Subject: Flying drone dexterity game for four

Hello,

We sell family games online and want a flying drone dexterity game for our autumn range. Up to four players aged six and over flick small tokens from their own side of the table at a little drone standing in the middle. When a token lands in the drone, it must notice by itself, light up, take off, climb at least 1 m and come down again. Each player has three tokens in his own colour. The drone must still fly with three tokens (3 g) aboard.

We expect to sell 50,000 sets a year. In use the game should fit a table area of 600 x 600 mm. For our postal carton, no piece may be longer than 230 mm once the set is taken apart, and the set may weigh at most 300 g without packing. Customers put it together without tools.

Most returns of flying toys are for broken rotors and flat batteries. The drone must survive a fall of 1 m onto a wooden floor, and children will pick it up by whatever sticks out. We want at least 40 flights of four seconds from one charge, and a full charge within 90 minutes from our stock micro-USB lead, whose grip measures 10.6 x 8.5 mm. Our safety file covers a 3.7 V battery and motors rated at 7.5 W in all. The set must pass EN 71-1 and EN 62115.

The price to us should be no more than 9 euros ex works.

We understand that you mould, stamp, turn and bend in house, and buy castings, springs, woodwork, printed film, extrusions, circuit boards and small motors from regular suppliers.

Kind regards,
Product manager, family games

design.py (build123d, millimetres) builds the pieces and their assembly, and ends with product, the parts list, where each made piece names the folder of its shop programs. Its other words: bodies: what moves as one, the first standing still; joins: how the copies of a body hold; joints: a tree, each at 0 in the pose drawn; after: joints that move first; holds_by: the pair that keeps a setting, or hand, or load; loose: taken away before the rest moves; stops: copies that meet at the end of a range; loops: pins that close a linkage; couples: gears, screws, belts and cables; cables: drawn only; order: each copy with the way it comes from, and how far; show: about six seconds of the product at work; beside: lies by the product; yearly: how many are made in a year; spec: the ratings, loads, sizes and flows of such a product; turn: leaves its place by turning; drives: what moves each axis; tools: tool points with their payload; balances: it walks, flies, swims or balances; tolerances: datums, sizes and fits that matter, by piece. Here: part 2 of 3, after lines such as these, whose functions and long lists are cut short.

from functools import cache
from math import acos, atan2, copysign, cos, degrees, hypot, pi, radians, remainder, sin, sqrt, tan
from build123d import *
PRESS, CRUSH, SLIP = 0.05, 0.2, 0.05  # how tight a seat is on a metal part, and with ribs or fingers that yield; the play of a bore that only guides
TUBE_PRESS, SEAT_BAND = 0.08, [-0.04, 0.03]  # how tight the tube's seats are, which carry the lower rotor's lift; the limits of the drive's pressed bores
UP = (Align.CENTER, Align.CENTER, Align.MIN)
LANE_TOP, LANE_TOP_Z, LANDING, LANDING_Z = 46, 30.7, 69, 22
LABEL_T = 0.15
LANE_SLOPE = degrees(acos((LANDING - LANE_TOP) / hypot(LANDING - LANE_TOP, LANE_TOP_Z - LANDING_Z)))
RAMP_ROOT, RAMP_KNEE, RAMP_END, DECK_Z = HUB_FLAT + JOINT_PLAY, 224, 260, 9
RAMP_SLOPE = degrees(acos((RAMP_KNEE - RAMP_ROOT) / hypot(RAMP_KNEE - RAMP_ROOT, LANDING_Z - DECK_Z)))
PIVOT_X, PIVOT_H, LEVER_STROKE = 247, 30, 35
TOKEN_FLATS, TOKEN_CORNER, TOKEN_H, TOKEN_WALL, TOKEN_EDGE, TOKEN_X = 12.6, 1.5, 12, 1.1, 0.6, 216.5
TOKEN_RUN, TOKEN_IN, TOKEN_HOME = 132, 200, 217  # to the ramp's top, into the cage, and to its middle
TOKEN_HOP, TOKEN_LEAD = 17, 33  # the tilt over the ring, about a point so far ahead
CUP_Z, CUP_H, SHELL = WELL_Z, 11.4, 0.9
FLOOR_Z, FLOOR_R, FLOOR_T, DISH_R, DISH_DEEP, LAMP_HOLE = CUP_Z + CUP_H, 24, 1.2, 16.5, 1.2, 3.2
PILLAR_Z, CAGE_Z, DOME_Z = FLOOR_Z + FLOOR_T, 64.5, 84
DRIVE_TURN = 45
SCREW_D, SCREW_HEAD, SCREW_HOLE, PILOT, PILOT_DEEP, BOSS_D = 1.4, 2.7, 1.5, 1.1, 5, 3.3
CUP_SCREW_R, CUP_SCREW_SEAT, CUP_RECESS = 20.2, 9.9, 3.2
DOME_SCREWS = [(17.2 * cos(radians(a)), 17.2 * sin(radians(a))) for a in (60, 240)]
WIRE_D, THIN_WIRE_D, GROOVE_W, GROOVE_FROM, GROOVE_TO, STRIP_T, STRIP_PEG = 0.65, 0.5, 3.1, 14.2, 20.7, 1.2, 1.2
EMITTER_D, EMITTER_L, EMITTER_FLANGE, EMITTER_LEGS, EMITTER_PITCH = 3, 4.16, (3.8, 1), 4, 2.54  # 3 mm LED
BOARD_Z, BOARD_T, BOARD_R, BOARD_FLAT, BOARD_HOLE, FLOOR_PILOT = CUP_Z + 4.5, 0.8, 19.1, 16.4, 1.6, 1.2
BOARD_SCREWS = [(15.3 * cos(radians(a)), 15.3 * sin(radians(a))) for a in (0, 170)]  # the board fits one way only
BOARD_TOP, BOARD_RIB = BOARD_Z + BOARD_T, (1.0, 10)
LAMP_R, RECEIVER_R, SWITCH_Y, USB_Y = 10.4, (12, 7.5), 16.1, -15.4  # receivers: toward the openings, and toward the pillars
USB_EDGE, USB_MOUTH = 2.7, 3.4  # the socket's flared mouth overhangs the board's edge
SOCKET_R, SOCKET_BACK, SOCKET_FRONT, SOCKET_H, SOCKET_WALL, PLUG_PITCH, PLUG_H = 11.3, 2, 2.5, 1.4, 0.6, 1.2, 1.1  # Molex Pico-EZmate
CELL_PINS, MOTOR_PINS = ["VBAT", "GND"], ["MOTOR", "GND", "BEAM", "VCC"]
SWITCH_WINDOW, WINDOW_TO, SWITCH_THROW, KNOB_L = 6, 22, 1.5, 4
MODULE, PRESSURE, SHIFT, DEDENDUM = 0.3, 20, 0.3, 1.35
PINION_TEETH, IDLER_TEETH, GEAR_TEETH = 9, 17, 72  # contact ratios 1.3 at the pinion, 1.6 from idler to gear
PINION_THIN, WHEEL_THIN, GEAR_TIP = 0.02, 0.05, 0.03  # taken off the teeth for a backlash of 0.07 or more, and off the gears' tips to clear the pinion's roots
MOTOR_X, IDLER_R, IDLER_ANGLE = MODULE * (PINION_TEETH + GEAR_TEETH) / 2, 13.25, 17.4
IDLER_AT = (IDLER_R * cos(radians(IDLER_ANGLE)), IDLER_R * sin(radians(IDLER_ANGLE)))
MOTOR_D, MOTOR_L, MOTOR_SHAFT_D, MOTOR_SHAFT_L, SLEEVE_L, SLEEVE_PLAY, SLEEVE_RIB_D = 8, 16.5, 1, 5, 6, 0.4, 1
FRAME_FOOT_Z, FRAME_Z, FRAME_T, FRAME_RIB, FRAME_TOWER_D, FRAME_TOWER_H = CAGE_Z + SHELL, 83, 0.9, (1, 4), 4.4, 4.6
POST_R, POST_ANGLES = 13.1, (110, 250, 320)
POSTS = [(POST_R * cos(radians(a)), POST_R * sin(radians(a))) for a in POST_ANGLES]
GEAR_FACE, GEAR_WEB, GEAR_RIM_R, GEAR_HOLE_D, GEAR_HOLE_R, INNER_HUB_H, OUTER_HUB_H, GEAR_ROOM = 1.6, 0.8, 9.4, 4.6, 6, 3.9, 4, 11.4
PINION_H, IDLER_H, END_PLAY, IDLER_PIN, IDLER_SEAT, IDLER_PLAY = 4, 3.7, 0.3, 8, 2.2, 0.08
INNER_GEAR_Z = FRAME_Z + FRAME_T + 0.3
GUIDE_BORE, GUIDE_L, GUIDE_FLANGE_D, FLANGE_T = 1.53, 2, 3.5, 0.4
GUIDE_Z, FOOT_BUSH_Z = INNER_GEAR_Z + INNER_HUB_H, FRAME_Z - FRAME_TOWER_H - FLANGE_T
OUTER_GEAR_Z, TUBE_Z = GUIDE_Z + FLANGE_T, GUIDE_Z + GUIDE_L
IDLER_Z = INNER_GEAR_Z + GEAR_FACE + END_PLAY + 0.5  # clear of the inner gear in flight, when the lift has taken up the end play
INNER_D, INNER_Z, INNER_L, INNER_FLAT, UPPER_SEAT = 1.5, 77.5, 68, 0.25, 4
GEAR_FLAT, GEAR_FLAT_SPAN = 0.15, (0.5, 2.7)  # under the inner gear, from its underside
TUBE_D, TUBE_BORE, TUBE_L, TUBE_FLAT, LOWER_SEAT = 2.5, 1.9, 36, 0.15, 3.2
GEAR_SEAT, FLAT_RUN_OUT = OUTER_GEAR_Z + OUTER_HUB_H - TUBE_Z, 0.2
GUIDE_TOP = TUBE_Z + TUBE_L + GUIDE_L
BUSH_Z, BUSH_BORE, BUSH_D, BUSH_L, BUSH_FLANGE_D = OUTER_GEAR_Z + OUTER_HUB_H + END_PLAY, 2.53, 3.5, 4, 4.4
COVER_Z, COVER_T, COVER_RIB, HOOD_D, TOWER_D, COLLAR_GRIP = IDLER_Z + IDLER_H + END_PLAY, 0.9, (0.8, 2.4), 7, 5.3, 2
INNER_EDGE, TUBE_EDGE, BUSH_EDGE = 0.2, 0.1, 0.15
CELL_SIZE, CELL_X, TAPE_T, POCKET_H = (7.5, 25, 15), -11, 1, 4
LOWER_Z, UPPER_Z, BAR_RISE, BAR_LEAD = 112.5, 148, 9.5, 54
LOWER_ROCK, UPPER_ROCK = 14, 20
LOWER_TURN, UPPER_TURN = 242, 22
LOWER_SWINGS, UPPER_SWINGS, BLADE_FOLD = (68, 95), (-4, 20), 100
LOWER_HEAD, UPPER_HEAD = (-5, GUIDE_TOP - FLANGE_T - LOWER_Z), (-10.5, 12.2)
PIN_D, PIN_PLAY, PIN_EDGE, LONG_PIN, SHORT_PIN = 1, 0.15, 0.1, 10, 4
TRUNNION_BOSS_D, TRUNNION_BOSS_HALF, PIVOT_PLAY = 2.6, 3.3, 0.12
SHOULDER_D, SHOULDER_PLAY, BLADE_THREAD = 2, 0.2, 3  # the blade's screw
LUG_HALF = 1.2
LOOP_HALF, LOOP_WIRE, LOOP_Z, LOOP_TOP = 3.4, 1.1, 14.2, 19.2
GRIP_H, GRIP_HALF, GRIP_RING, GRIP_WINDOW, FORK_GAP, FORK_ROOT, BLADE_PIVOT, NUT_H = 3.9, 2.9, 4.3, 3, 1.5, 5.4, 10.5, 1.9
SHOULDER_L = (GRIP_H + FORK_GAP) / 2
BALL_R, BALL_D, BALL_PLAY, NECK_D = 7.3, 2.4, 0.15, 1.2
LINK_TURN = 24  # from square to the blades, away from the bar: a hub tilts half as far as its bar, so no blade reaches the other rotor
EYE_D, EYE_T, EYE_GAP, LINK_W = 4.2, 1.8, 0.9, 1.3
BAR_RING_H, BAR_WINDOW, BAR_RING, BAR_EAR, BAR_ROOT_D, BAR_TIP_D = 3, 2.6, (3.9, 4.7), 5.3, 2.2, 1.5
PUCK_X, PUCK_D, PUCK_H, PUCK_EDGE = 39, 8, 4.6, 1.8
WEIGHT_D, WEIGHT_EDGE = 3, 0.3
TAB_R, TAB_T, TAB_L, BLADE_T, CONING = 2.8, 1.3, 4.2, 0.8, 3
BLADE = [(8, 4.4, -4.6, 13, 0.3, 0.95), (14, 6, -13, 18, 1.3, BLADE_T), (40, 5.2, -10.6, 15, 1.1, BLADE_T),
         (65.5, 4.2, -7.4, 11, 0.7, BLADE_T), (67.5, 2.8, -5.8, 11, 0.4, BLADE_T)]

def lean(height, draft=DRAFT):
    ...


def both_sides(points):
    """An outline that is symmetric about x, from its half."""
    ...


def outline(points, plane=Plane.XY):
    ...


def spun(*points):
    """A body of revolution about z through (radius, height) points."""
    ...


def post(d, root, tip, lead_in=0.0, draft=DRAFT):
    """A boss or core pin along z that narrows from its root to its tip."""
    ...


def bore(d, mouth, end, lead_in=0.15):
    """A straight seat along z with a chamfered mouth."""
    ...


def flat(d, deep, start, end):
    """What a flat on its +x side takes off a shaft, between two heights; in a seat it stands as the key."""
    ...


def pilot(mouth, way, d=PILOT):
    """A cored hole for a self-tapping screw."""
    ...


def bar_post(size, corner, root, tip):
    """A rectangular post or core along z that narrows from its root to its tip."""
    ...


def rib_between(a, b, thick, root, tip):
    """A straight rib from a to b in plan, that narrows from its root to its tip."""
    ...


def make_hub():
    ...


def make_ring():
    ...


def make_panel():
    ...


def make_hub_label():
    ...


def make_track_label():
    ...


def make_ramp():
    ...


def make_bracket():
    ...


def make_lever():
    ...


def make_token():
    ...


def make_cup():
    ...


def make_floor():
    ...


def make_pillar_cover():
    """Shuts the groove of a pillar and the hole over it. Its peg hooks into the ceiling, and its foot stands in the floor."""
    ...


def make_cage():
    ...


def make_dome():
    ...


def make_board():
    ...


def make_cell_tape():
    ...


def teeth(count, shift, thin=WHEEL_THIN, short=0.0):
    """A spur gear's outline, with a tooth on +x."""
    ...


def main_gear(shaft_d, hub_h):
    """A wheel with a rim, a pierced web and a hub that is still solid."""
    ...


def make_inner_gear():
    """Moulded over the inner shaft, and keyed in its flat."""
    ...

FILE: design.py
@cache
def make_outer_gear():
    with BuildPart() as gear:
        add(main_gear(TUBE_D, OUTER_HUB_H))
        add(bore(TUBE_D - TUBE_PRESS, OUTER_HUB_H, 0), mode=Mode.SUBTRACT)
        add(flat(TUBE_D, TUBE_FLAT, OUTER_HUB_H - GEAR_SEAT, OUTER_HUB_H - FLAT_RUN_OUT))
    return gear.part


@cache
def make_pinion():
    with BuildPart() as pinion:
        extrude(teeth(PINION_TEETH, SHIFT, PINION_THIN), PINION_H)
        add(bore(MOTOR_SHAFT_D - 0.01, 0, PINION_H, 0.08), mode=Mode.SUBTRACT)
    return pinion.part


@cache
def make_idler():
    with BuildPart() as idler:
        extrude(teeth(IDLER_TEETH, 0), IDLER_H)
        add(bore(PIN_D + IDLER_PLAY, 0, IDLER_H), mode=Mode.SUBTRACT)
    return idler.part


def web(*circles):
    """A plate's outline, drawn round circles (x, y, radius): each is tied to the mast by a bar."""
    with BuildSketch() as plan:
        for x, y, r in circles:
            with Locations((x, y)):
                Circle(r)
            if x or y:
                SlotCenterPoint((x / 2, y / 2), (x, y), min(2 * r, 5) - 0.4)
    return plan.sketch


@cache
def make_frame():
    sleeve_d, foot, top = MOTOR_D + SLEEVE_PLAY + 1.8, FRAME_FOOT_Z - FRAME_Z, COVER_Z - FRAME_Z
    thrust = INNER_GEAR_Z - FRAME_Z
    with BuildPart() as frame:
        extrude(web((0, 0, 3.6), (MOTOR_X, 0, sleeve_d / 2 + 0.1), (*IDLER_AT, 2.2), (CELL_X, 0, 2), *[(x, y, BOSS_D / 2 + 0.5) for x, y in POSTS]), FRAME_T)
        extrude(outline([(0, 0), POSTS[-1], (MOTOR_X, 0)]), FRAME_T)
        for angle in (0, *POST_ANGLES):  # a rib from the tower to the motor's sleeve and to each leg
            with PolarLocations(POST_R / 2, 1, angle):
                add(bar_post((POST_R, FRAME_RIB[0]), 0.1, 0, -FRAME_RIB[1]))
        add(rib_between((MOTOR_X, 0), POSTS[-1], FRAME_RIB[0], 0, 0.3 - SLEEVE_L))  # ties the sleeve to the nearest leg
        with Locations(*POSTS):
            add(post(BOSS_D + 0.15, 0, foot, 0.15))
            add(post(BOSS_D, FRAME_T, top, 0.15))
            add(pilot(foot, 1), mode=Mode.SUBTRACT)
            add(pilot(top, -1), mode=Mode.SUBTRACT)
        with Locations((MOTOR_X, 0)):  # sleeve with four ribs that grip an 8 mm coreless motor
            add(post(sleeve_d, 0, -SLEEVE_L))
            add(post(MOTOR_D + SLEEVE_PLAY, -SLEEVE_L, 0), mode=Mode.SUBTRACT)
            with PolarLocations((MOTOR_D - CRUSH + SLEEVE_RIB_D) / 2, 4, 45):
                add(post(SLEEVE_RIB_D, 0, 0.2 - SLEEVE_L, 0.35, draft=0))
            Cylinder(2, FRAME_T, align=UP, mode=Mode.SUBTRACT)
        add(post(FRAME_TOWER_D, 0, -FRAME_TOWER_H))  # holds the mast's lowest bearing, and stands on the anvil when the rotors are pressed on
        add(post(FRAME_TOWER_D - 0.6, FRAME_T, thrust))
        add(bore(INNER_D + 0.3, thrust, -FRAME_TOWER_H), mode=Mode.SUBTRACT)
        add(bore(TUBE_D - PRESS, -FRAME_TOWER_H, GUIDE_L - FRAME_TOWER_H), mode=Mode.SUBTRACT)
        with Locations(IDLER_AT):
            add(post(PIN_D + 1.9, FRAME_T, IDLER_Z - FRAME_Z))
            add(bore(PIN_D - PRESS, IDLER_Z - FRAME_Z, IDLER_Z - IDLER_SEAT - FRAME_Z), mode=Mode.SUBTRACT)
    return frame.part


@cache
def make_gear_cover():
    seat, top = BUSH_Z + FLANGE_T - COVER_Z, BUSH_Z + BUSH_L - COVER_Z
    rib = [(0, COVER_T), (POST_R - 2, COVER_T), (POST_R - 2, COVER_T + 0.5), (HOOD_D / 2, COVER_T + COVER_RIB[1]), (0, COVER_T + COVER_RIB[1])]
    with BuildPart() as collars:  # they fit over the posts, and are open toward the gear
        with Locations(*POSTS):
            add(post(BOSS_D + 1.7, 0, -1))
            add(bore(BOSS_D - 2 * lean(COVER_Z - FRAME_Z - FRAME_T - 1) + 0.12, -1, 0), mode=Mode.SUBTRACT)
        with BuildSketch():
            for angle in POST_ANGLES:
                Rectangle(GEAR_ROOM + 0.8, 2 * BOSS_D, rotation=angle, align=(Align.MIN, Align.CENTER))
        extrude(amount=-1, mode=Mode.SUBTRACT)
    with BuildPart() as cover:
        extrude(web((0, 0, HOOD_D / 2 + 0.7), (*IDLER_AT, 2), *[(x, y, BOSS_D / 2 + 0.9) for x, y in POSTS]), COVER_T)
        add(collars.part)
        add(post(HOOD_D, COVER_T, seat + SHELL))
        add(post(TOWER_D, seat + SHELL, top))
        for angle in POST_ANGLES:
            extrude(outline(rib, Plane.XZ).rotate(Axis.Z, angle), COVER_RIB[0] / 2, both=True)
        add(post(HOOD_D - 2 * SHELL, 0, seat), mode=Mode.SUBTRACT)
        add(bore(BUSH_D - PRESS, seat, top), mode=Mode.SUBTRACT)
        with Locations(*POSTS):
            Cylinder(SCREW_HOLE / 2, COVER_T, align=UP, mode=Mode.SUBTRACT)
        with Locations(IDLER_AT):
            add(bore(PIN_D + SLIP, 0, COVER_T), mode=Mode.SUBTRACT)
    return cover.part


def dowel(d, length, edge):
    with BuildPart() as body:
        Cylinder(d / 2, length, align=UP)
        chamfer(body.edges().filter_by(GeomType.CIRCLE), edge)
    return body.part


@cache
def make_idler_pin():
    return dowel(PIN_D, IDLER_PIN, PIN_EDGE)


@cache
def make_long_pin():
    return dowel(PIN_D, LONG_PIN, PIN_EDGE)


@cache
def make_short_pin():
    return dowel(PIN_D, SHORT_PIN, PIN_EDGE)


@cache
def make_inner_shaft():
    """Spring wire. Flats key gear and head, so nothing stands proud that a bush must pass."""
    with BuildPart() as shaft:
        add(dowel(INNER_D, INNER_L, INNER_EDGE))
        add(flat(INNER_D, INNER_FLAT, INNER_L - UPPER_SEAT - FLAT_RUN_OUT, INNER_L), mode=Mode.SUBTRACT)
        with Locations((0, 0, INNER_GEAR_Z - INNER_Z)):
            add(flat(INNER_D, GEAR_FLAT, *GEAR_FLAT_SPAN), mode=Mode.SUBTRACT)
    return shaft.part


@cache
def make_outer_shaft():
    with BuildPart() as shaft:
        add(dowel(TUBE_D, TUBE_L, TUBE_EDGE))
        Hole(TUBE_BORE / 2)
        for start, end in ((0, GEAR_SEAT), (TUBE_L - LOWER_SEAT - FLAT_RUN_OUT, TUBE_L)):  # flats for gear and head
            add(flat(TUBE_D, TUBE_FLAT, start, end), mode=Mode.SUBTRACT)
    return shaft.part


# ---------------------------------------------------------------- rotors

def head_d(rock):
    """The sleeve on which the bar's ring stops at that angle."""
    return round(2 * (BAR_WINDOW * cos(radians(rock)) - BAR_RING_H / 2 * sin(radians(rock))), 2)


def pivots(hand):
    """The places of a head's two pivots, each with its pin along z: the hub's, then the bar's. hand is 1 for the anticlockwise rotor."""
    return [Rot(0, 90, 0), Pos(0, 0, BAR_RISE) * Rot(0, 0, hand * BAR_LEAD + 90) * Rot(0, 90, 0)]


def head(hand, rock, bottom, top):
    """A sleeve with a lug for the hub's pivot and two bosses for the bar's."""
    waist = head_d(rock) / 2 + 0.05
    with BuildPart() as body:
        with Locations((0, 0, bottom)):
            add(dowel(head_d(rock), top - bottom, 0.25))
        extrude(outline(both_sides([(-TRUNNION_BOSS_HALF, LUG_HALF), (-0.5, waist), (0.5, waist), (TRUNNION_BOSS_HALF, LUG_HALF)])), TRUNNION_BOSS_D / 2, both=True)
        with Locations(pivots(hand)[1]):
            Cylinder(TRUNNION_BOSS_D / 2, 2 * TRUNNION_BOSS_HALF)
    return body.part


def pinned(blank, hand):
    """A head with its two pin holes, which are drilled."""
    with BuildPart() as body:
        add(blank)
        with Locations(*pivots(hand)):
            for way in (1, -1):
                add(bore(PIN_D - PRESS, way * TRUNNION_BOSS_HALF, 0), mode=Mode.SUBTRACT)
    return body.part


def shaft_bore(d, press, deep, mouth, end, seat):
    """A head's bore: it slides on its shaft, and only a short seat with a key is tight."""
    slip, tight = (d + SLIP) / 2, (d - press) / 2
    with BuildPart() as room:
        add(spun((0, mouth), (slip + 0.15, mouth), (slip, mouth + 0.15), (slip, end - seat - 0.2), (tight, end - seat), (tight, end), (0, end)))
        add(flat(d, deep, end - seat, end), mode=Mode.SUBTRACT)
    return room.part


def lower_bore():
    """The tube's seat, and over it that of the guide bush, on which the tube stops."""
    end = TUBE_Z + TUBE_L - LOWER_Z
    with BuildPart() as room:
        add(shaft_bore(TUBE_D, TUBE_PRESS, TUBE_FLAT, LOWER_HEAD[0], end, LOWER_SEAT))
        add(bore(TUBE_D - TUBE_PRESS, LOWER_HEAD[1], end, 0.1))
    return room.part


def upper_bore():
    return shaft_bore(INNER_D, PRESS, INNER_FLAT, UPPER_HEAD[0], INNER_Z + INNER_L - UPPER_Z, UPPER_SEAT)


def pointed_arch(inset):
    """The outline of the loop on the mast's top."""
    half, top = LOOP_HALF - inset, LOOP_TOP - LOOP_Z - 1.3 * inset
    with BuildSketch() as arch:
        with BuildLine():
            ThreePointArc((-half, 0), (0, -half), (half, 0))
            for side in (1, -1):
                TangentArc((side * half, 0), (0, top), tangent=(0, 1))
        make_face()
        fillet(arch.vertices().sort_by(Axis.Y)[-1], 0.4)
    return arch.sketch


def lower_head_blank():
    with BuildPart() as lower:
        add(head(1, LOWER_ROCK, *LOWER_HEAD))
        add(lower_bore(), mode=Mode.SUBTRACT)
    return lower.part


def upper_head_blank():
    with BuildPart() as upper:
        add(head(-1, UPPER_ROCK, *UPPER_HEAD))
        with BuildSketch(Plane.YZ.rotated((0, 0, -BAR_LEAD))):
            with Locations((0, LOOP_Z)):
                add(pointed_arch(0))
                add(pointed_arch(LOOP_WIRE), mode=Mode.SUBTRACT)
        extrude(amount=LOOP_WIRE / 2, both=True)
        add(upper_bore(), mode=Mode.SUBTRACT)
    return upper.part


@cache
def make_lower_head():
    return pinned(lower_head_blank(), 1)


@cache
def make_upper_head():
    return pinned(upper_head_blank(), -1)


def ball_stud(root):
    """A ball on a tapered neck, along +y."""
    with BuildPart() as stud:
        add(spun((0, root), (NECK_D / 2 + 0.4, root), (NECK_D / 2, BALL_R - BALL_D / 2 - 0.1), (NECK_D / 2, BALL_R), (0, BALL_R)), rotation=(-90, 0, 0))
        with Locations((0, BALL_R)):
            Sphere(BALL_D / 2, rotation=(90, 0, 0))
    return stud.part


def fork_slot():
    """The room for a blade's root; it opens outward, for the slide."""
    end = BLADE_PIVOT + GRIP_HALF + 1
    root, mouth = FORK_GAP / 2 - lean(BLADE_PIVOT - FORK_ROOT), FORK_GAP / 2 + lean(end - BLADE_PIVOT)
    with BuildPart() as slot:
        extrude(outline(both_sides([(FORK_ROOT, root), (end, mouth)]), Plane.XZ), GRIP_RING, both=True)
    return slot.part


@cache
def make_rocking_hub():
    screws = [(BLADE_PIVOT, 0), (-BLADE_PIVOT, 0)]
    with BuildPart() as hub:
        with BuildSketch():
            SlotCenterToCenter(2 * BLADE_PIVOT, 2 * GRIP_HALF)
            RectangleRounded(2 * FORK_ROOT - 0.6, 2 * GRIP_RING, 2.5)
        extrude(amount=GRIP_H / 2, both=True)
        with Locations(*screws):
            add(post(BOSS_D, -GRIP_H / 2, -GRIP_H / 2 - NUT_H, 0.3))
        for turn in (LINK_TURN, 180 - LINK_TURN):  # a ball for either hand
            add(ball_stud(GRIP_WINDOW + 0.7), rotation=(0, 0, turn))
        with PolarLocations(0, 2):
            add(fork_slot(), mode=Mode.SUBTRACT)
        with BuildSketch():
            RectangleRounded(2 * (TRUNNION_BOSS_HALF + PIVOT_PLAY), 2 * GRIP_WINDOW, 1.2)
        extrude(amount=GRIP_H, both=True, mode=Mode.SUBTRACT)
        Cylinder((PIN_D + PIN_PLAY) / 2, 2 * FORK_ROOT + 1, rotation=(0, 90, 0), mode=Mode.SUBTRACT)
        with Locations(*screws):
            Cylinder((SHOULDER_D + SHOULDER_PLAY) / 2, GRIP_H, align=UP, mode=Mode.SUBTRACT)
            Cylinder(PILOT / 2, 2 * GRIP_H, mode=Mode.SUBTRACT)
    return hub.part


@cache
def make_bar():
    with BuildPart() as bar:
        with BuildSketch():
            RectangleRounded(2 * BAR_RING[0], 2 * BAR_RING[1], 2.8)
        extrude(amount=BAR_RING_H / 2, both=True)
        Cylinder(TRUNNION_BOSS_D / 2, 2 * BAR_EAR, rotation=(90, 0, 0))
        with PolarLocations(0, 2):
            add(spun((0, BAR_WINDOW), (BAR_ROOT_D / 2 + 0.2, BAR_WINDOW), (BAR_ROOT_D / 2 - 0.2, 14), (BAR_TIP_D / 2, PUCK_X), (0, PUCK_X)), rotation=(0, 90, 0))
        with BuildPart(mode=Mode.PRIVATE) as puck:
            Cylinder(PUCK_D / 2, PUCK_H)
            fillet(puck.edges().filter_by(GeomType.CIRCLE), PUCK_EDGE)
        with PolarLocations(PUCK_X, 2):
            add(puck.part)
            Cylinder((WEIGHT_D - PRESS) / 2, PUCK_H, mode=Mode.SUBTRACT)
        add(ball_stud(BAR_RING[0] - 0.1), rotation=(0, 0, BAR_LEAD - LINK_TURN))
        with BuildSketch():
            RectangleRounded(2 * BAR_WINDOW, 2 * (TRUNNION_BOSS_HALF + PIVOT_PLAY), 1.2)
        extrude(amount=BAR_RING_H, both=True, mode=Mode.SUBTRACT)
        Cylinder((PIN_D + PIN_PLAY) / 2, 2 * BAR_EAR, rotation=(90, 0, 0), mode=Mode.SUBTRACT)
    return bar.part


@cache
def make_weight():
    return dowel(WEIGHT_D, PUCK_H, WEIGHT_EDGE)


def quarters(turn, near, far):
    """Two opposite quarters of a link's socket, between two heights."""
    with BuildPart() as body:
        with BuildSketch(Plane.XY.offset(near)):
            Circle((BALL_D + BALL_PLAY) / 2)
            with PolarLocations(0, 2, turn + 45):
                Rectangle(EYE_D, EYE_D, align=(Align.MIN, Align.MIN), mode=Mode.SUBTRACT)
        extrude(amount=far - near)
    return body.part


@cache
def make_link():
    """Each eye is split at its end, and holds its ball between two lips on either side."""
    eyes = [(0, 0), (BAR_RISE, 0)]
    with BuildPart() as link:
        with Locations(*eyes):
            Cylinder(EYE_D / 2, EYE_T)
        Box(BAR_RISE, LINK_W, LINK_W, align=(Align.MIN, Align.CENTER, Align.CENTER))
        with Locations(*eyes):
            Sphere((BALL_D + BALL_PLAY) / 2, mode=Mode.SUBTRACT)
            add([quarters(0, 0, -EYE_T), quarters(90, 0, EYE_T)], mode=Mode.SUBTRACT)
        with Locations((-EYE_D / 2, 0), (BAR_RISE + EYE_D / 2, 0)):
            Box(EYE_D, EYE_GAP, EYE_T, mode=Mode.SUBTRACT)
    return link.part


def camber_line(x, lead, trail, pitch, camber, more=0.0):
    """Leading edge, middle and trailing edge of a blade's section, for the anticlockwise rotor."""
    middle, half = (lead + trail) / 2, (lead - trail) / 2
    arch = lambda y: camber * (1 - ((y - middle) / half) ** 2)
    return [Vector(x, y, lean(x - TAB_L, CONING) + y * tan(radians(pitch)) + arch(y) - arch(0)) for y in (lead + more, middle, trail - more)]


def blade_section(*row):
    line, rise = camber_line(*row[:5]), Vector(0, 0, row[5] / 2 / cos(radians(row[3])))
    upper, lower = [p + rise for p in line], [p - rise for p in line]
    arc = Edge.make_three_point_arc if row[4] else lambda a, _, b: Edge.make_line(a, b)
    return Face(Wire([arc(*upper), Edge.make_line(upper[2], lower[2]), arc(*lower[::-1]), Edge.make_line(lower[0], upper[0])]))


BLADE_ROOT = (TAB_L, TAB_R, -TAB_R, 0, 0, TAB_T)
BLADE_SPANS = [[BLADE_ROOT, *BLADE[:2]], BLADE[1:4], BLADE[3:]]


@cache
def make_lower_blade():
    with BuildPart() as blade:
        with BuildSketch():
            Circle(TAB_R)
            Rectangle(TAB_L, 2 * TAB_R, align=(Align.MIN, Align.CENTER))
            Circle((SHOULDER_D + SHOULDER_PLAY) / 2, mode=Mode.SUBTRACT)
        extrude(amount=TAB_T / 2, both=True)
        for rows in BLADE_SPANS:
            loft([blade_section(*row) for row in rows])
    return blade.part


@cache
def make_upper_blade():
    with BuildPart() as blade:
        add(mirror(make_lower_blade(), Plane.XZ, mode=Mode.PRIVATE))
    return blade.part


# ---------------------------------------------------------------- bought parts

def make_screw(length, shoulder=0.0):
    """Self-tapping pan head screw with a cross recess, and a plain shoulder of that length."""
    r = SCREW_D / 2
    with BuildPart() as screw:
        add(spun((0, -length), (0.15, -length), (r, 0.8 * SCREW_D - length), (r, 0), (SCREW_HEAD / 2, 0), (SCREW_HEAD / 2, 0.65), (0.95, 1.15), (0, 1.15)))
        if shoulder:
            add(post(SHOULDER_D, 0, -shoulder, draft=0))
        with BuildSketch(Plane.XY.offset(0.5)):
            Rectangle(1.5, 0.35)
            Rectangle(0.35, 1.5)
        extrude(amount=1, mode=Mode.SUBTRACT)
    return screw.part


def make_bush(inside, outside, length, flange_d):
    """Sintered bronze bush with a flange, filled with oil."""
    with BuildPart() as bush:
        add(post(flange_d, 0, FLANGE_T, draft=0))
        add(post(outside, FLANGE_T, length, BUSH_EDGE, draft=0))
        Hole(inside / 2)
    return bush.part


def make_motor():
    with BuildPart() as can:
        add(post(MOTOR_D, 0, -MOTOR_L, 0.3, draft=0))
        add(post(MOTOR_SHAFT_D + 0.06, 0, 2 - MOTOR_L, draft=0), mode=Mode.SUBTRACT)
    return can.part


def make_motor_shaft():
    with BuildPart() as shaft:
        add(post(MOTOR_SHAFT_D, 2.05 - MOTOR_L, MOTOR_SHAFT_L, 0.1, draft=0))
    return shaft.part


def make_cell():
    with BuildPart() as cell:
        Box(*CELL_SIZE, align=UP)
        fillet(cell.edges().filter_by(Axis.Y), 1.2)
    return cell.part


def make_emitter():
    """Infrared lamp; its flange lies on z = 0, and its lens points down."""
    flange_d, flange_t = EMITTER_FLANGE
    with BuildPart() as lamp:
        Cylinder(EMITTER_D / 2, EMITTER_L, align=(Align.CENTER, Align.CENTER, Align.MAX))
        fillet(lamp.edges().sort_by(Axis.Z)[0], EMITTER_D / 2 - 0.1)
        Cylinder(flange_d / 2, flange_t, align=UP)
        with Locations((0, 0, flange_t)), GridLocations(0, EMITTER_PITCH, 1, 2):
            Box(0.5, 0.5, EMITTER_LEGS, align=UP)
    return lamp.part


def make_usb():
    """Micro-USB B socket; its mouth faces -y."""
    with BuildPart() as socket:
        with BuildSketch(Plane.XZ.offset(-1.6)):
            with Locations((0, 1.25)):
                RectangleRounded(7.5, 2.5, 0.7)
        extrude(amount=1.6 + USB_MOUTH)
        with BuildSketch(Plane.XZ.offset(USB_MOUTH)):  # the flare
            with Locations((0, 1.25)):
                RectangleRounded(8, 3, 0.9)
        extrude(amount=-0.5, taper=25)
        with BuildSketch(Plane.XZ.offset(USB_MOUTH)):
            with Locations((0, 1.25)):
                RectangleRounded(6.9, 1.85, 0.45)
            with Locations((0, 1.55)):
                Rectangle(5, 0.6, mode=Mode.SUBTRACT)
        extrude(amount=-3.5, mode=Mode.SUBTRACT)
    return socket.part


def make_switch():
    """Slide switch; its knob points to +y."""
    with BuildPart() as switch:
        with Locations((0, 0.3)):
            Box(6.7, 2.6, 1.5, align=UP)
        with Locations((0, 1.1, 0.25)):
            Box(1.4 + SWITCH_THROW, 1, 1, align=UP, mode=Mode.SUBTRACT)
    return switch.part


def make_switch_knob():
    with BuildPart() as knob:
        with Locations((0, 0.7, 0.3)):
            Box(1.4, 0.9 + KNOB_L, 0.9, align=(Align.CENTER, Align.MIN, Align.MIN))
    return knob.part


def plug_body(ways, more):
    """A plug as it lies in its socket; a corner beside pin 1 is cut away as its key."""
    half = PLUG_PITCH * (ways + 0.5) / 2 + more
    with BuildPart() as plug:
        with Locations((SOCKET_FRONT, 0, SOCKET_H - PLUG_H)):
            Box(SOCKET_FRONT + SOCKET_BACK - SOCKET_WALL, 2 * half, PLUG_H, align=(Align.MAX, Align.CENTER, Align.MIN))
        with Locations((SOCKET_FRONT, -half, 0)):
            Box(1, 0.5, SOCKET_H, align=UP, mode=Mode.SUBTRACT)
    return plug.part


def make_plug(ways):
    return plug_body(ways, 0.02)


def make_socket(ways):
    """Molex Pico-EZmate header; the leads leave toward +x, and pin 1 lies on -y."""
    with BuildPart() as socket:
        with Locations((SOCKET_FRONT, 0)):
            Box(SOCKET_FRONT + SOCKET_BACK, PLUG_PITCH * (ways + 0.5) + 2 * SOCKET_WALL, SOCKET_H, align=(Align.MAX, Align.CENTER, Align.MIN))
        add(plug_body(ways, 0), mode=Mode.SUBTRACT)
    return socket.part


# ---------------------------------------------------------------- places

def point(place, *xyz):
    return [round(v, 4) for v in (place * Pos(*xyz)).position]


def way(place, *xyz):
    return [round(b - a, 4) for a, b in zip(place.position, (place * Pos(*xyz)).position)]


def hub_tilt(hand, tilt):
    """The hub's angle at which the link fits, when the bar has tilted so far."""
    stud = Rot(0, 0, hand * LINK_TURN) * Pos(0, BALL_R)
    ball = (Pos(0, 0, BAR_RISE) * Rot(0, 0, hand * BAR_LEAD) * Rot(0, -hand * tilt, 0) * Rot(0, 0, -hand * BAR_LEAD) * stud).position
    low, high = -45, 45
    for _ in range(40):
        angle = (low + high) / 2
        low, high = (angle, high) if (ball - (Rot(angle, 0, 0) * stud).position).length > BAR_RISE else (low, angle)
    return angle


class Rotor:
    """The places of one rotor's pieces. hand: 1 turns anticlockwise. tilt: the bar's, positive when the link is raised."""

    def __init__(self, z, turn, hand, tilt, swings):
        self.hand, self.tilt, self.swings = hand, tilt, swings
        self.head = Pos(0, 0, z) * Rot(0, 0, turn)
        tilted = self.head * Rot(hub_tilt(hand, tilt), 0, 0)
        self.hub = tilted * Rot(0, 0, 180 * (hand < 0))
        self.bar_pivot = self.head * Pos(0, 0, BAR_RISE) * Rot(0, 0, hand * BAR_LEAD)
        self.rocked = self.bar_pivot * Rot(0, -hand * tilt, 0)
        self.bar = self.rocked * Rot(0, 180 * (hand > 0), 0)
        self.weights = [self.bar * Pos(x, 0, -PUCK_H / 2) for x in (PUCK_X, -PUCK_X)]
        self.forks = [tilted * Rot(0, 0, a) * Pos(BLADE_PIVOT, 0) for a in (0, 180)]
        self.blades = [fork * Rot(0, 0, swing) for fork, swing in zip(self.forks, swings)]
        self.screws = [fork * Pos(0, 0, GRIP_H / 2) for fork in self.forks]
        self.link_side = self.head * Rot(0, 0, hand * LINK_TURN)
        self.top_ball = (self.bar * Rot(0, 0, BAR_LEAD - LINK_TURN) * Pos(0, BALL_R)).position
        self.low_ball = (tilted * Rot(0, 0, hand * LINK_TURN) * Pos(0, BALL_R)).position
        along = (self.top_ball - self.low_ball).normalized()
        self.link = Location(Plane(self.low_ball, x_dir=along, z_dir=Vector(way(self.link_side, 1, 0, 0)).cross(along) * -1))
        self.pivots = [self.head * place for place in pivots(hand)]


COLOURS = {"Yellow": "#f2cb05", "Blue": "#1c3fd0", "Green": "#12993a", "Orange": "#ff6a13"}
ARMS = {colour: Rot(0, 0, 90 * k) for k, colour in enumerate(COLOURS)}
LANE = Pos(LANE_TOP, 0, LANE_TOP_Z) * Rot(0, LANE_SLOPE, 0) * Pos(0, 0, -LABEL_T)
TRACK = Pos(RAMP_ROOT + lean(LANDING_Z), 0, LANDING_Z) * Rot(0, RAMP_SLOPE, 0)
BRACKET, LEVER = Pos(PIVOT_X, 0, DECK_Z), Pos(PIVOT_X, 0, DECK_Z + PIVOT_H)
LOADED = TRACK * Pos(TOKEN_X - RAMP_ROOT, 0, LABEL_T)
SPARE_TOKENS = {"Yellow": [(188, -63), (226, -65)], "Blue": [(80, 234), (103, 214)], "Green": [(-231, 91), (-205, 109)],
                "Orange": [(-62, 72), (-73, 61)]}
DRIVE = Rot(0, 0, DRIVE_TURN)
MOTOR, IDLER, CELL = DRIVE * Pos(MOTOR_X, 0, FRAME_Z), DRIVE * Pos(*IDLER_AT, IDLER_Z), DRIVE * Pos(CELL_X, 0, FRAME_FOOT_Z)
FLIP = Rot(180, 0, 0)
MOTOR_SOCKET, CELL_SOCKET = (DRIVE * Rot(0, 0, a) * Pos(SOCKET_R, 0, BOARD_Z) * FLIP for a in (0, 180))
SWITCH, USB, EMITTER = Pos(0, SWITCH_Y, BOARD_TOP), Pos(0, USB_Y, BOARD_TOP), DRIVE * Pos(0, 0, CAGE_Z + EMITTER_L)


def meshed(driver_turn, driver_teeth, bearing, count):
    """The turn at which a gear, lying toward bearing from its mate, has a gap on the mate's tooth."""
    return bearing + 180 + 180 / count - (driver_turn - bearing) * driver_teeth / count


# The two flats of a shaft lie in line, so each gear stands as its rotor does, and the upper one at the nearest tooth.
IDLER_TURN = meshed(LOWER_TURN - DRIVE_TURN, GEAR_TEETH, IDLER_ANGLE, IDLER_TEETH)
PINION_TURN = meshed(IDLER_TURN, IDLER_TEETH, degrees(atan2(-IDLER_AT[1], MOTOR_X - IDLER_AT[0])), PINION_TEETH)
INNER_TURN = UPPER_TURN + remainder(DRIVE_TURN + meshed(PINION_TURN, PINION_TEETH, 180, GEAR_TEETH) - UPPER_TURN, 360 / GEAR_TEETH)
lower = Rotor(LOWER_Z, LOWER_TURN, 1, LOWER_ROCK, LOWER_SWINGS)
upper = Rotor(UPPER_Z, INNER_TURN, -1, UPPER_ROCK, UPPER_SWINGS)

if __name__ == "__main__":
    ramp, bracket, lever, token = make_ramp(), make_bracket(), make_lever(), make_token()
    screw, short_screw, blade_screw = make_screw(5), make_screw(4), make_screw(SHOULDER_L + BLADE_THREAD, SHOULDER_L)
    long_pin, short_pin = make_long_pin(), make_short_pin()
    bush, guide_bush = make_bush(BUSH_BORE, BUSH_D, BUSH_L, BUSH_FLANGE_D), make_bush(GUIDE_BORE, TUBE_D, GUIDE_L, GUIDE_FLANGE_D)
    tokens = {colour: [ARMS[colour] * LOADED] + [Pos(*at) for at in SPARE_TOKENS[colour]] for colour in COLOURS}
    assembly = Compound(children=[
        Location() * make_hub(),  # Hub-1
        Location() * make_ring(),  # Ring-1
        *[arm * Rot(0, 0, 45) * make_panel() for arm in ARMS.values()],  # Panel
        *[arm * LANE * make_hub_label() for arm in ARMS.values()],  # Hub label
        *[arm * ramp for arm in ARMS.values()],  # Ramp

        *[arm * TRACK * make_track_label() for arm in ARMS.values()],  # Track label
        ARMS["Yellow"] * BRACKET * bracket,  # Yellow bracket-1
        ARMS["Blue"] * BRACKET * bracket,  # Blue bracket-1
        ARMS["Green"] * BRACKET * bracket,  # Green bracket-1
        ARMS["Orange"] * BRACKET * bracket,  # Orange bracket-1
        ARMS["Yellow"] * LEVER * lever,  # Yellow lever-1
        ARMS["Blue"] * LEVER * lever,  # Blue lever-1
        ARMS["Green"] * LEVER * lever,  # Green lever-1
        ARMS["Orange"] * LEVER * lever,  # Orange lever-1
        *[place * token for place in tokens["Yellow"]],  # Yellow token
        *[place * token for place in tokens["Blue"]],  # Blue token
        *[place * token for place in tokens["Green"]],  # Green token
        *[place * token for place in tokens["Orange"]],  # Orange token
        DRIVE * Pos(0, 0, CAGE_Z) * make_cage(),  # Cage-1
        *[DRIVE * Pos(0, 0, CAGE_Z) * Rot(0, 0, a) * make_pillar_cover() for a in (0, 180)],  # Pillar cover
        EMITTER * make_emitter(),  # Emitter-1
        DRIVE * Pos(0, 0, DOME_Z) * make_dome(),  # Dome-1
        DRIVE * Pos(0, 0, FLOOR_Z) * make_floor(),  # Floor-1
        Pos(0, 0, CUP_Z) * make_cup(),  # Cup-1
        Pos(0, 0, BOARD_Z) * make_board(),  # Board-1
        USB * make_usb(),  # USB socket-1
        SWITCH * make_switch(),  # Switch-1
        SWITCH * Pos(SWITCH_THROW / 2, 0) * make_switch_knob(),  # Switch knob-1
        CELL_SOCKET * make_socket(len(CELL_PINS)),  # Lead socket-1
        CELL_SOCKET * make_plug(len(CELL_PINS)),  # Lead plug-1
        MOTOR_SOCKET * make_socket(len(MOTOR_PINS)),  # Motor socket-1
        MOTOR_SOCKET * make_plug(len(MOTOR_PINS)),  # Motor plug-1
        CELL * make_cell_tape(),  # Cell tape-1
        CELL * Pos(0, 0, TAPE_T) * make_cell(),  # Cell-1
        DRIVE * Pos(0, 0, FRAME_Z) * make_frame(),  # Drive frame-1
        DRIVE * Pos(0, 0, COVER_Z) * make_gear_cover(),  # Gear cover-1
        Pos(0, 0, BUSH_Z) * bush,  # Bush-1
        MOTOR * make_motor(),  # Motor-1
        MOTOR * make_motor_shaft(),  # Motor shaft-1
        MOTOR * Pos(0, 0, INNER_GEAR_Z - FRAME_Z) * Rot(0, 0, PINION_TURN) * make_pinion(),  # Pinion-1
        IDLER * Rot(0, 0, IDLER_TURN) * make_idler(),  # Idler-1
        IDLER * Pos(0, 0, -IDLER_SEAT) * make_idler_pin(),  # Idler pin-1
        Pos(0, 0, INNER_GEAR_Z) * Rot(0, 0, INNER_TURN) * make_inner_gear(),  # Inner gear-1
        Pos(0, 0, GUIDE_Z) * guide_bush,  # Guide bush-1
        Pos(0, 0, GUIDE_TOP) * FLIP * guide_bush,  # Guide bush-2
        Pos(0, 0, FOOT_BUSH_Z) * guide_bush,  # Guide bush-3
        Pos(0, 0, OUTER_GEAR_Z) * Rot(0, 0, LOWER_TURN) * make_outer_gear(),  # Outer gear-1
        Pos(0, 0, INNER_Z) * Rot(0, 0, INNER_TURN) * make_inner_shaft(),  # Inner shaft-1
        Pos(0, 0, TUBE_Z) * Rot(0, 0, LOWER_TURN) * make_outer_shaft(),  # Outer shaft-1
        lower.head * make_lower_head(),  # Lower head-1
        upper.head * make_upper_head(),  # Upper head-1
        *[rotor.hub * make_rocking_hub() for rotor in (lower, upper)],  # Rocking hub
        *[rotor.bar * make_bar() for rotor in (lower, upper)],  # Stabilizer bar
        *[place * make_weight() for place in lower.weights + upper.weights],  # Bar weight
        *[rotor.link * make_link() for rotor in (lower, upper)],  # Ball link
        *[place * Rot(a, 0, 0) * Pos(0, 0, TUBE_D / 2) * short_pin for place in lower.pivots for a in (0, 180)],  # Short pin
        *[place * Pos(0, 0, -LONG_PIN / 2) * long_pin for place in upper.pivots],  # Long pin
        *[place * make_lower_blade() for place in lower.blades],  # Lower blade
        *[place * make_upper_blade() for place in upper.blades],  # Upper blade
        *[place * blade_screw for place in lower.screws + upper.screws],  # Blade screw
        *[DRIVE * Pos(*at, COVER_Z + COVER_T) * screw for at in POSTS],  # Cover screw
        *[DRIVE * Pos(*at, CAGE_Z) * FLIP * screw for at in POSTS],  # Frame screw
        *[DRIVE * Pos(*at, CAGE_Z) * FLIP * screw for at in DOME_SCREWS],  # Dome screw
        *[DRIVE * Pos(0, y, CUP_Z + CUP_SCREW_SEAT) * FLIP * make_screw(6) for y in (CUP_SCREW_R, -CUP_SCREW_R)],  # Cup screw
        *[Pos(*at, BOARD_Z) * FLIP * short_screw for at in BOARD_SCREWS],  # Board screw
    ])


def made(folder, material, finish):
    return {"folder": folder, "material": material, "finish": finish}


WHITE, BLACK, NATURAL = "#f4f4f4 plastic", "black plastic", "#efeadc plastic"
MOTOR_NAME = "coreless motor 816 with knurled shaft, 3.7 V 7.5 W, 14,000 rpm/V, 0.55 ohm, 2 A"
CELL_NAME = "lithium polymer cell 751522, 3.7 V 150 mAh 30 C, 25 long with its protection circuit, which cuts off by an NTC thermistor"
SWITCH_NAME = "slide switch MSK-12C02, SPDT, 4 mm knob, 12 V 50 mA"
ROTORS = {"lower": (lower, 1), "upper": (upper, 2)}
HEADS = {"lower": "Lower head-1", "upper": "Upper head-1"}
RATIO, CLIMB = GEAR_TEETH / PINION_TEETH, 1200
Z = [0, 0, 1]
DOWN = [0, 0, -1]


def copies(name, count, first=1):
    return [f"{name}-{k}" for k in range(first, first + count)]


def rotor_joints(name):
    rotor, _ = ROTORS[name]
    rock = sorted((0, -2 * rotor.tilt))
    return [
        {"name": f"{name} bar", "type": "hinge", "on": f"{name} rotor", "moves": f"{name} bar", "at": point(rotor.bar_pivot, 0, 0, 0),
         "axis": way(rotor.bar_pivot, 0, -rotor.hand, 0), "range": rock, "holds_by": "load", "after": {blade: swing for blade, swing in SPREAD.items() if name in blade}},
        {"name": f"{name} hub", "type": "hinge", "on": f"{name} rotor", "moves": f"{name} hub", "at": point(rotor.head, 0, 0, 0), "axis": way(rotor.head, 1, 0, 0)},
        {"name": f"{name} link", "type": "ball", "on": f"{name} bar", "moves": f"{name} link", "at": list(rotor.top_ball), "axis": way(rotor.link, 1, 0, 0)},
        *[{"name": f"{name} blade {k}", "type": "hinge", "on": f"{name} hub", "moves": f"{name} blade {k}", "at": point(fork, 0, 0, 0), "axis": way(fork, 0, 0, 1),
           "range": [-BLADE_FOLD - swing, BLADE_FOLD - swing], "holds_by": "load", "after": {**LEVEL, f"{name} blade {3 - k}": -rotor.swings[2 - k]}}
          for k, (fork, swing) in enumerate(zip(rotor.forks, rotor.swings), 1)]]


def rotor_steps(name):
    """A rotor is built aside: the hub comes on the head from below, the bar from above."""
    rotor, n = ROTORS[name]
    pins = {"lower": [(f"Short pin-{2 * k + j + 1}", way(place, 0, 0, side)) for k, place in enumerate(rotor.pivots) for j, side in enumerate((1, -1))],
            "upper": [(f"Long pin-{k}", way(place, 0, 0, 1)) for k, place in enumerate(rotor.pivots, 1)]}[name]
    return [
        {"group": f"{name} bar", "steps": [{"put": [f"Stabilizer bar-{n}"]}, {"put": copies("Bar weight", 2, 2 * n - 1), "from": way(rotor.rocked, 0, 0, 1), "travel": 8}]},
        {"group": f"{name} rotor", "steps": [
            {"put": [HEADS[name]]},
            *[{"put": ["Guide bush-2"], "from": Z, "travel": 4}] * (name == "lower"),
            {"put": [f"Rocking hub-{n}"], "from": DOWN, "travel": 20},
            {"put": [f"@{name} bar"], "from": Z, "travel": 25},
            *[{"put": [pin], "from": direction, "travel": 22} for pin, direction in pins],
            {"put": [f"Ball link-{n}"], "from": way(rotor.link_side, 0, 1, 0), "travel": 6},
            *[{"put": [f"{name.title()} blade-{k}"], "path": [way(fork, 7, 0, 0), way(fork, 10, 0, -6)]} for k, fork in enumerate(rotor.forks, 1)],
            {"put": copies("Blade screw", 2, 2 * n - 1), "from": way(rotor.hub, 0, 0, 1), "travel": 8}]}]


def lead(socket, pins, net, colour, d, *start):
    """One wire from its part, down the covered groove of a pillar and round the board's edge to its pin. The thin ones lie inside the thick ones."""
    place, side = socket * FLIP * Pos(-SOCKET_R, 0, -BOARD_Z), (len(pins) - 1) / 2 - pins.index(net)
    y, lane, plug_z = side * PLUG_PITCH, copysign(0.6, side), BOARD_Z - SOCKET_H + PLUG_H / 2
    r = lambda z: GROOVE_TO - lean(z - FLOOR_Z) - (0.4 if d == WIRE_D else 1.05)
    stations = [*[((x, copysign(wide, side), z), heading) for (x, wide, z), heading in start],
                *[((r(z), lane, z), DOWN) for z in (CAGE_Z - 1.5, PILLAR_Z)],
                ((BOARD_FLAT + 1.7, (lane + y) / 2, BOARD_TOP + 0.7), (-0.4, 0, -0.92)), ((BOARD_FLAT - 1.2, y, plug_z), (-1, 0, 0)), ((SOCKET_R + SOCKET_FRONT, y, plug_z), (-1, 0, 0))]
    return {"d": d, "finish": f"{colour} plastic", "through": [["drone", point(place, *at), way(place, *heading)] for at, heading in stations]}


OUTWARD = (1, 0, 0)
FROM_MOTOR = [((MOTOR_X + 2, 0.6, FRAME_Z - MOTOR_L - WIRE_D / 2), OUTWARD), ((MOTOR_X + MOTOR_D / 2 + 0.5, 0.6, FRAME_Z - MOTOR_L - WIRE_D / 2), OUTWARD)]
FROM_CELL = [((CELL_SIZE[0] / 2 - CELL_X, 0.6, FRAME_FOOT_Z + 8), OUTWARD)]
FROM_EMITTER = [((0.25, EMITTER_PITCH / 2, CAGE_Z + 8.5), OUTWARD), ((MOTOR_X, MOTOR_D / 2 + 1, CAGE_Z + 8), OUTWARD)]
LEVEL = {f"{name} bar": -rotor.tilt for name, (rotor, _) in ROTORS.items()}
ABOARD = {"yellow token.slide": TOKEN_HOME, "yellow token.turn": round(RAMP_SLOPE, 1)}
SPREAD = {f"{name} blade {k}": -swing for name, (rotor, _) in ROTORS.items() for k, swing in enumerate(rotor.swings, 1)}
# The drive's pressed bores, each by a height on its piece's axis
SEATS = {"Upper head": INNER_Z + INNER_L - UPPER_SEAT / 2 - UPPER_Z, "Lower head": TUBE_Z + TUBE_L - LOWER_SEAT / 2 - LOWER_Z, "Outer gear": OUTER_HUB_H - GEAR_SEAT / 2,
         "Pinion": PINION_H / 2, "Drive frame": GUIDE_L / 2 - FRAME_TOWER_H, "Gear cover": BUSH_Z + BUSH_L / 2 - COVER_Z}

product = {
    "name": "Drone Flying dexterity game",
    "yearly": 50000,
    "pieces": {
        "Hub": made("hub", "ABS", WHITE),
        "Ring": made("ring", "ABS", "#14a5d2 plastic"),
        "Panel": made("panel", "ABS", "#35b9c6 plastic"),
        "Hub label": made("hub_label", "PVC", "#25457c plastic"),
        "Ramp": made("ramp", "ABS", WHITE),
        "Track label": made("track_label", "PVC", "#25457c plastic"),
        **{f"{colour} {piece}": made(piece, "ABS", f"{shade} plastic") for colour, shade in COLOURS.items() for piece in ("bracket", "lever", "token")},
        "Cage": made("cage", "ABS", WHITE),
        "Pillar cover": made("pillar_cover", "ABS", WHITE),
        "Dome": made("dome", "ABS", WHITE),
        "Floor": made("floor", "PC", "#1f6fe0 clear plastic"),
        "Cup": made("cup", "ABS", WHITE),
        "Board": made("board", "FR4", "green"),
        "Cell tape": made("cell_tape", "foam", "white foam"),
        "Drive frame": made("drive_frame", "acetal (POM)", BLACK),
        "Gear cover": made("gear_cover", "acetal (POM)", BLACK),
        "Pinion": made("pinion", "PA6", NATURAL),
        "Idler": made("idler", "acetal (POM)", NATURAL),
        "Inner gear": made("inner_gear", "acetal (POM)", NATURAL),
        "Outer gear": made("outer_gear", "PA6", NATURAL),
        "Inner shaft": made("inner_shaft", "stainless spring steel 301", "stainless steel"),
        "Outer shaft": made("outer_shaft", "stainless steel 304", "stainless steel"),
        **{f"{kind} pin": made(f"{kind.lower()}_pin", "stainless steel 304", "stainless steel") for kind in ("Idler", "Short", "Long")},
        "Lower head": made("lower_head", "acetal (POM)", BLACK),
        "Upper head": made("upper_head", "acetal (POM)", BLACK),
        "Rocking hub": made("rocking_hub", "acetal (POM)", BLACK),
        "Stabilizer bar": made("stabilizer_bar", "PA6", BLACK),
        "Bar weight": made("bar_weight", "cold-heading steel C10C", "blackened steel"),
        "Ball link": made("ball_link", "acetal (POM)", BLACK),
        "Lower blade": made("lower_blade", "PP", WHITE),
        "Upper blade": made("upper_blade", "PP", WHITE),
        "Motor": {"bought": MOTOR_NAME, "material": "steel", "finish": "nickel", "grams": 3.8},
        "Motor shaft": {"bought": MOTOR_NAME, "material": "steel", "finish": "steel", "grams": 0.11},
        "Cell": {"bought": CELL_NAME, "finish": "aluminium", "grams": 4.6},
        "Emitter": {"bought": "infrared LED 3 mm, 940 nm, 60 deg, 1.3 V 50 mA", "finish": "clear", "grams": 0.08},
        "Bush": {"bought": "sintered bronze bush with flange 2.5 x 3.5 x 4, oil-filled", "material": "sintered bronze", "finish": "brass", "grams": 0.14},
        "Guide bush": {"bought": "sintered bronze bush with flange 1.5 x 2.5 x 2, oil-filled", "material": "sintered bronze", "finish": "brass", "grams": 0.05},
        "USB socket": {"bought": "micro-USB B socket, 5 V 1.8 A", "finish": "nickel", "grams": 0.2},
        "Switch": {"bought": SWITCH_NAME, "finish": "nickel", "grams": 0.06},
        "Switch knob": {"bought": SWITCH_NAME, "finish": BLACK, "grams": 0.01},
        "Lead socket": {"bought": "Molex Pico-EZmate header, 2 ways, 3 A", "finish": NATURAL, "grams": 0.03},
        "Lead plug": {"bought": "Molex Pico-EZmate plug, 2 ways, keyed, 3 A", "finish": NATURAL, "grams": 0.02},
        "Motor socket": {"bought": "Molex Pico-EZmate header, 4 ways, 3 A on two of them", "finish": NATURAL, "grams": 0.05},
        "Motor plug": {"bought": "Molex Pico-EZmate plug, 4 ways, keyed, 3 A on two of them", "finish": NATURAL, "grams": 0.04},
        "Blade screw": {"bought": "shoulder tapping screw 1.4 x 3, shoulder 2 x 2.7", "material": "steel", "finish": "blackened steel",
                        "threads": [{"male": True, "d": SCREW_D, "pitch": -0.45, "from": [0, 0, -SHOULDER_L], "to": [0, 0, -SHOULDER_L - BLADE_THREAD]}]},
        **{name: {"bought": "TAPPING 1.4x5"} for name in ("Cover screw", "Frame screw", "Dome screw")},
        "Cup screw": {"bought": "TAPPING 1.4x6"},
        "Board screw": {"bought": "TAPPING 1.4x4"},
    },
    "bodies": {
        "station": ["Hub-1"],
        **{f"{colour.lower()} {piece}": [f"{colour} {piece}-1"] for colour in COLOURS for piece in ("lever", "token")},
        "drone": ["Cage-1", "Dome-1", "Floor-1", "Cup-1", "Board-1", "USB socket-1", "Switch-1", "Cell tape-1", "Cell-1", "Drive frame-1", "Gear cover-1", "Motor-1", "Idler pin-1",
                  "Emitter-1", "Lead socket-1", "Lead plug-1", "Motor socket-1", "Motor plug-1", "Bush-1", "Guide bush-3", *copies("Cover screw", 3), *copies("Frame screw", 3),
                  *[copy for name in ("Pillar cover", "Dome screw", "Cup screw", "Board screw") for copy in copies(name, 2)]],
        "switch knob": ["Switch knob-1"],
        "motor rotor": ["Motor shaft-1", "Pinion-1"],
        "idler": ["Idler-1"],
        "upper rotor": ["Inner shaft-1", "Inner gear-1", "Upper head-1", *copies("Long pin", 2)],
        "lower rotor": ["Outer shaft-1", "Outer gear-1", "Lower head-1", *copies("Guide bush", 2), *copies("Short pin", 4)],
        **{body: parts for name, (_, n) in ROTORS.items() for body, parts in {
            f"{name} bar": [f"Stabilizer bar-{n}", *copies("Bar weight", 2, 2 * n - 1)],
            f"{name} hub": [f"Rocking hub-{n}", *copies("Blade screw", 2, 2 * n - 1)],
            f"{name} link": [f"Ball link-{n}"],
            f"{name} blade 1": [f"{name.title()} blade-1"],
            f"{name} blade 2": [f"{name.title()} blade-2"]}.items()},
    },
    "joins": [
        ["Ring-1", "Hub-1", "glue"],
        *[join for k, colour in enumerate(COLOURS, 1) for join in (
            [f"Panel-{k}", "Hub-1", "glue"], [f"Hub label-{k}", "Hub-1", "glue"], [f"Ramp-{k}", "Hub-1", "press"], [f"Track label-{k}", f"Ramp-{k}", "glue"],
            [f"{colour} bracket-1", f"Ramp-{k}", "snap"], [f"{colour} lever-1", f"{colour} bracket-1", "snap"])],
        *[[copy, "Board-1", "solder"] for copy in ("USB socket-1", "Switch-1", "Lead socket-1", "Motor socket-1")],
        *[[f"{name} plug-1", f"{name} socket-1", "press"] for name in ("Lead", "Motor")],  # the plugs latch
        *[[copy, "Cage-1", "glue"] for copy in ("Emitter-1", *copies("Pillar cover", 2))],
        ["Cell tape-1", "Cage-1", "glue"], ["Cell-1", "Cell tape-1", "glue"],
        ["Motor-1", "Drive frame-1", "press"], ["Idler pin-1", "Drive frame-1", "press"], ["Pinion-1", "Motor shaft-1", "press"],
        ["Bush-1", "Gear cover-1", "press"], ["Guide bush-3", "Drive frame-1", "press"],
        ["Inner gear-1", "Inner shaft-1", "overmould"], ["Upper head-1", "Inner shaft-1", "press"],
        ["Outer gear-1", "Outer shaft-1", "press"], ["Lower head-1", "Outer shaft-1", "press"],
        ["Guide bush-1", "Outer gear-1", "press"], ["Guide bush-2", "Lower head-1", "press"],
        *[[pin, "Lower head-1", "press"] for pin in copies("Short pin", 4)],
        *[[pin, "Upper head-1", "press"] for pin in copies("Long pin", 2)],
        *[[f"Bar weight-{k}", f"Stabilizer bar-{(k + 1) // 2}", "press"] for k in range(1, 5)],
        *[[f"Ball link-{k}", f"Stabilizer bar-{k}", "snap"] for k in (1, 2)],
    ],
    "joints": [
        *[{"name": f"{colour.lower()} lever", "type": "hinge", "on": "station", "moves": f"{colour.lower()} lever", "at": point(arm * LEVER, 0, 0, 0),
           "axis": way(arm, 0, 1, 0), "range": [0, LEVER_STROKE], "holds_by": "hand", "after": {f"{colour.lower()} token.slide": TOKEN_RUN}} for colour, arm in ARMS.items()],
        *[{"name": f"{colour.lower()} token", "type": "turn-slide", "on": "drone" if colour == "Yellow" else "station", "moves": f"{colour.lower()} token",
           "at": point(arm * LOADED, -TOKEN_LEAD, 0, 0), "axis": way(arm * TRACK, -1, 0, 0), "about": way(arm, 0, -1, 0),
           "range": {"slide": [0, TOKEN_HOME if colour == "Yellow" else TOKEN_IN], "turn": [0, TOKEN_HOP]},
           "loose": True, "after": {f"{colour.lower()} token.turn": TOKEN_HOP}} for colour, arm in ARMS.items()],
        {"name": "flight", "type": "slide", "on": "station", "moves": "drone", "at": [0, 0, CUP_Z], "axis": Z, "range": [0, CLIMB], "loose": True, "after": ABOARD},
        {"name": "switch", "type": "slide", "on": "drone", "moves": "switch knob", "at": point(SWITCH, 0, 0, 0), "axis": [-1, 0, 0], "range": [0, SWITCH_THROW],
         "holds_by": ["Switch-1", "Switch knob-1"]},
        {"name": "upper rotor", "type": "hinge", "on": "drone", "moves": "upper rotor", "at": [0, 0, UPPER_Z], "axis": DOWN},
        {"name": "lower rotor", "type": "hinge", "on": "drone", "moves": "lower rotor", "at": [0, 0, LOWER_Z], "axis": Z},
        {"name": "motor", "type": "hinge", "on": "drone", "moves": "motor rotor", "at": point(MOTOR, 0, 0, 0), "axis": Z},
        {"name": "idler", "type": "hinge", "on": "drone", "moves": "idler", "at": point(IDLER, 0, 0, 0), "axis": Z},
        *rotor_joints("lower"),
        *rotor_joints("upper"),
    ],
    "stops": [
        *[{"joint": f"{colour.lower()} lever", "at": at, "between": [f"{colour} lever-1", f"{colour} bracket-1"]} for colour in COLOURS for at in (0, LEVER_STROKE)],
        *[{"joint": f"{name} bar", "at": at, "between": [f"Stabilizer bar-{n}", HEADS[name]]} for name, (rotor, n) in ROTORS.items() for at in (0, -2 * rotor.tilt)],
        *[{"joint": "switch", "at": at, "between": ["Switch knob-1", "Switch-1"]} for at in (0, SWITCH_THROW)],
    ],
    "loops": [{"between": [f"{name} link", f"{name} hub"], "type": "ball", "at": list(rotor.low_ball), "axis": way(rotor.link, 0, 0, 1)} for name, (rotor, _) in ROTORS.items()],
    "couples": [
        {"follows": "motor", "drive": "upper rotor", "ratio": RATIO, "between": ["Pinion-1", "Inner gear-1"]},
        {"follows": "idler", "drive": "motor", "ratio": -PINION_TEETH / IDLER_TEETH, "between": ["Idler-1", "Pinion-1"]},
        {"follows": "lower rotor", "drive": "idler", "ratio": -IDLER_TEETH / GEAR_TEETH, "between": ["Outer gear-1", "Idler-1"]},
    ],
    # One motor (0.68 mN m/A, 0.55 ohm) turns both rotors through 8:1 at 85%; the figures are for both together, at 2 A and at the limit of 2.1 A.
    # From a cell of 3.7 V it lifts 48 g on 2 A, and from a full one 50 g on 2.1 A (14 C).
    "drives": [{"joint": "upper rotor", "by": ["Motor-1", "Motor shaft-1"], "rated": 0.009, "peak": 0.0097, "speed": 19500, "brake": False}],
    "tools": [{"on": "Floor-1", "at": [0, 0, PILLAR_Z], "payload_kg": 0.003}],
    "balances": True,
    # Rails: VBAT, 3.7 V from the cell, 2.5 A at most, by the cell's two leads (AWG 28) to J1. VBUS, 5 V 0.15 A from the USB socket J3, feeds the charger U2 only. The red lamp D5 shows charging, and a low cell.
    # VCC is VBAT behind Q2, which the slide switch opens: it cuts motor, lamps and controller together.
    # Motor: 1.8 A from VCC, by its two leads (AWG 28) from J2, switched low by Q1. By the shunt R1, the comparator U3 chops it at 2.1 A, which keeps the motor under 7.5 W on a full cell, and U1 sets the thrust and cuts a blocked rotor.
    # The lamps D1 to D4 are on the board. There is no brake, encoder or fan.
    # U1's program (trigger, timed climb and descent, low-voltage and charging lock-out) is not written here
    "cables": [
        lead(CELL_SOCKET, CELL_PINS, "VBAT", "red", WIRE_D, *FROM_CELL),
        lead(CELL_SOCKET, CELL_PINS, "GND", "black", WIRE_D, *FROM_CELL),
        lead(MOTOR_SOCKET, MOTOR_PINS, "VCC", "red", WIRE_D, *FROM_MOTOR),
        lead(MOTOR_SOCKET, MOTOR_PINS, "MOTOR", "blue", WIRE_D, *FROM_MOTOR),
        lead(MOTOR_SOCKET, MOTOR_PINS, "BEAM", "yellow", THIN_WIRE_D, *FROM_EMITTER),
        lead(MOTOR_SOCKET, MOTOR_PINS, "GND", "black", THIN_WIRE_D, *FROM_EMITTER),
    ],
    "order": [
        {"group": "motor", "steps": [{"put": ["Motor-1", "Motor shaft-1"]}, {"put": ["Pinion-1"], "from": Z, "travel": 6}]},
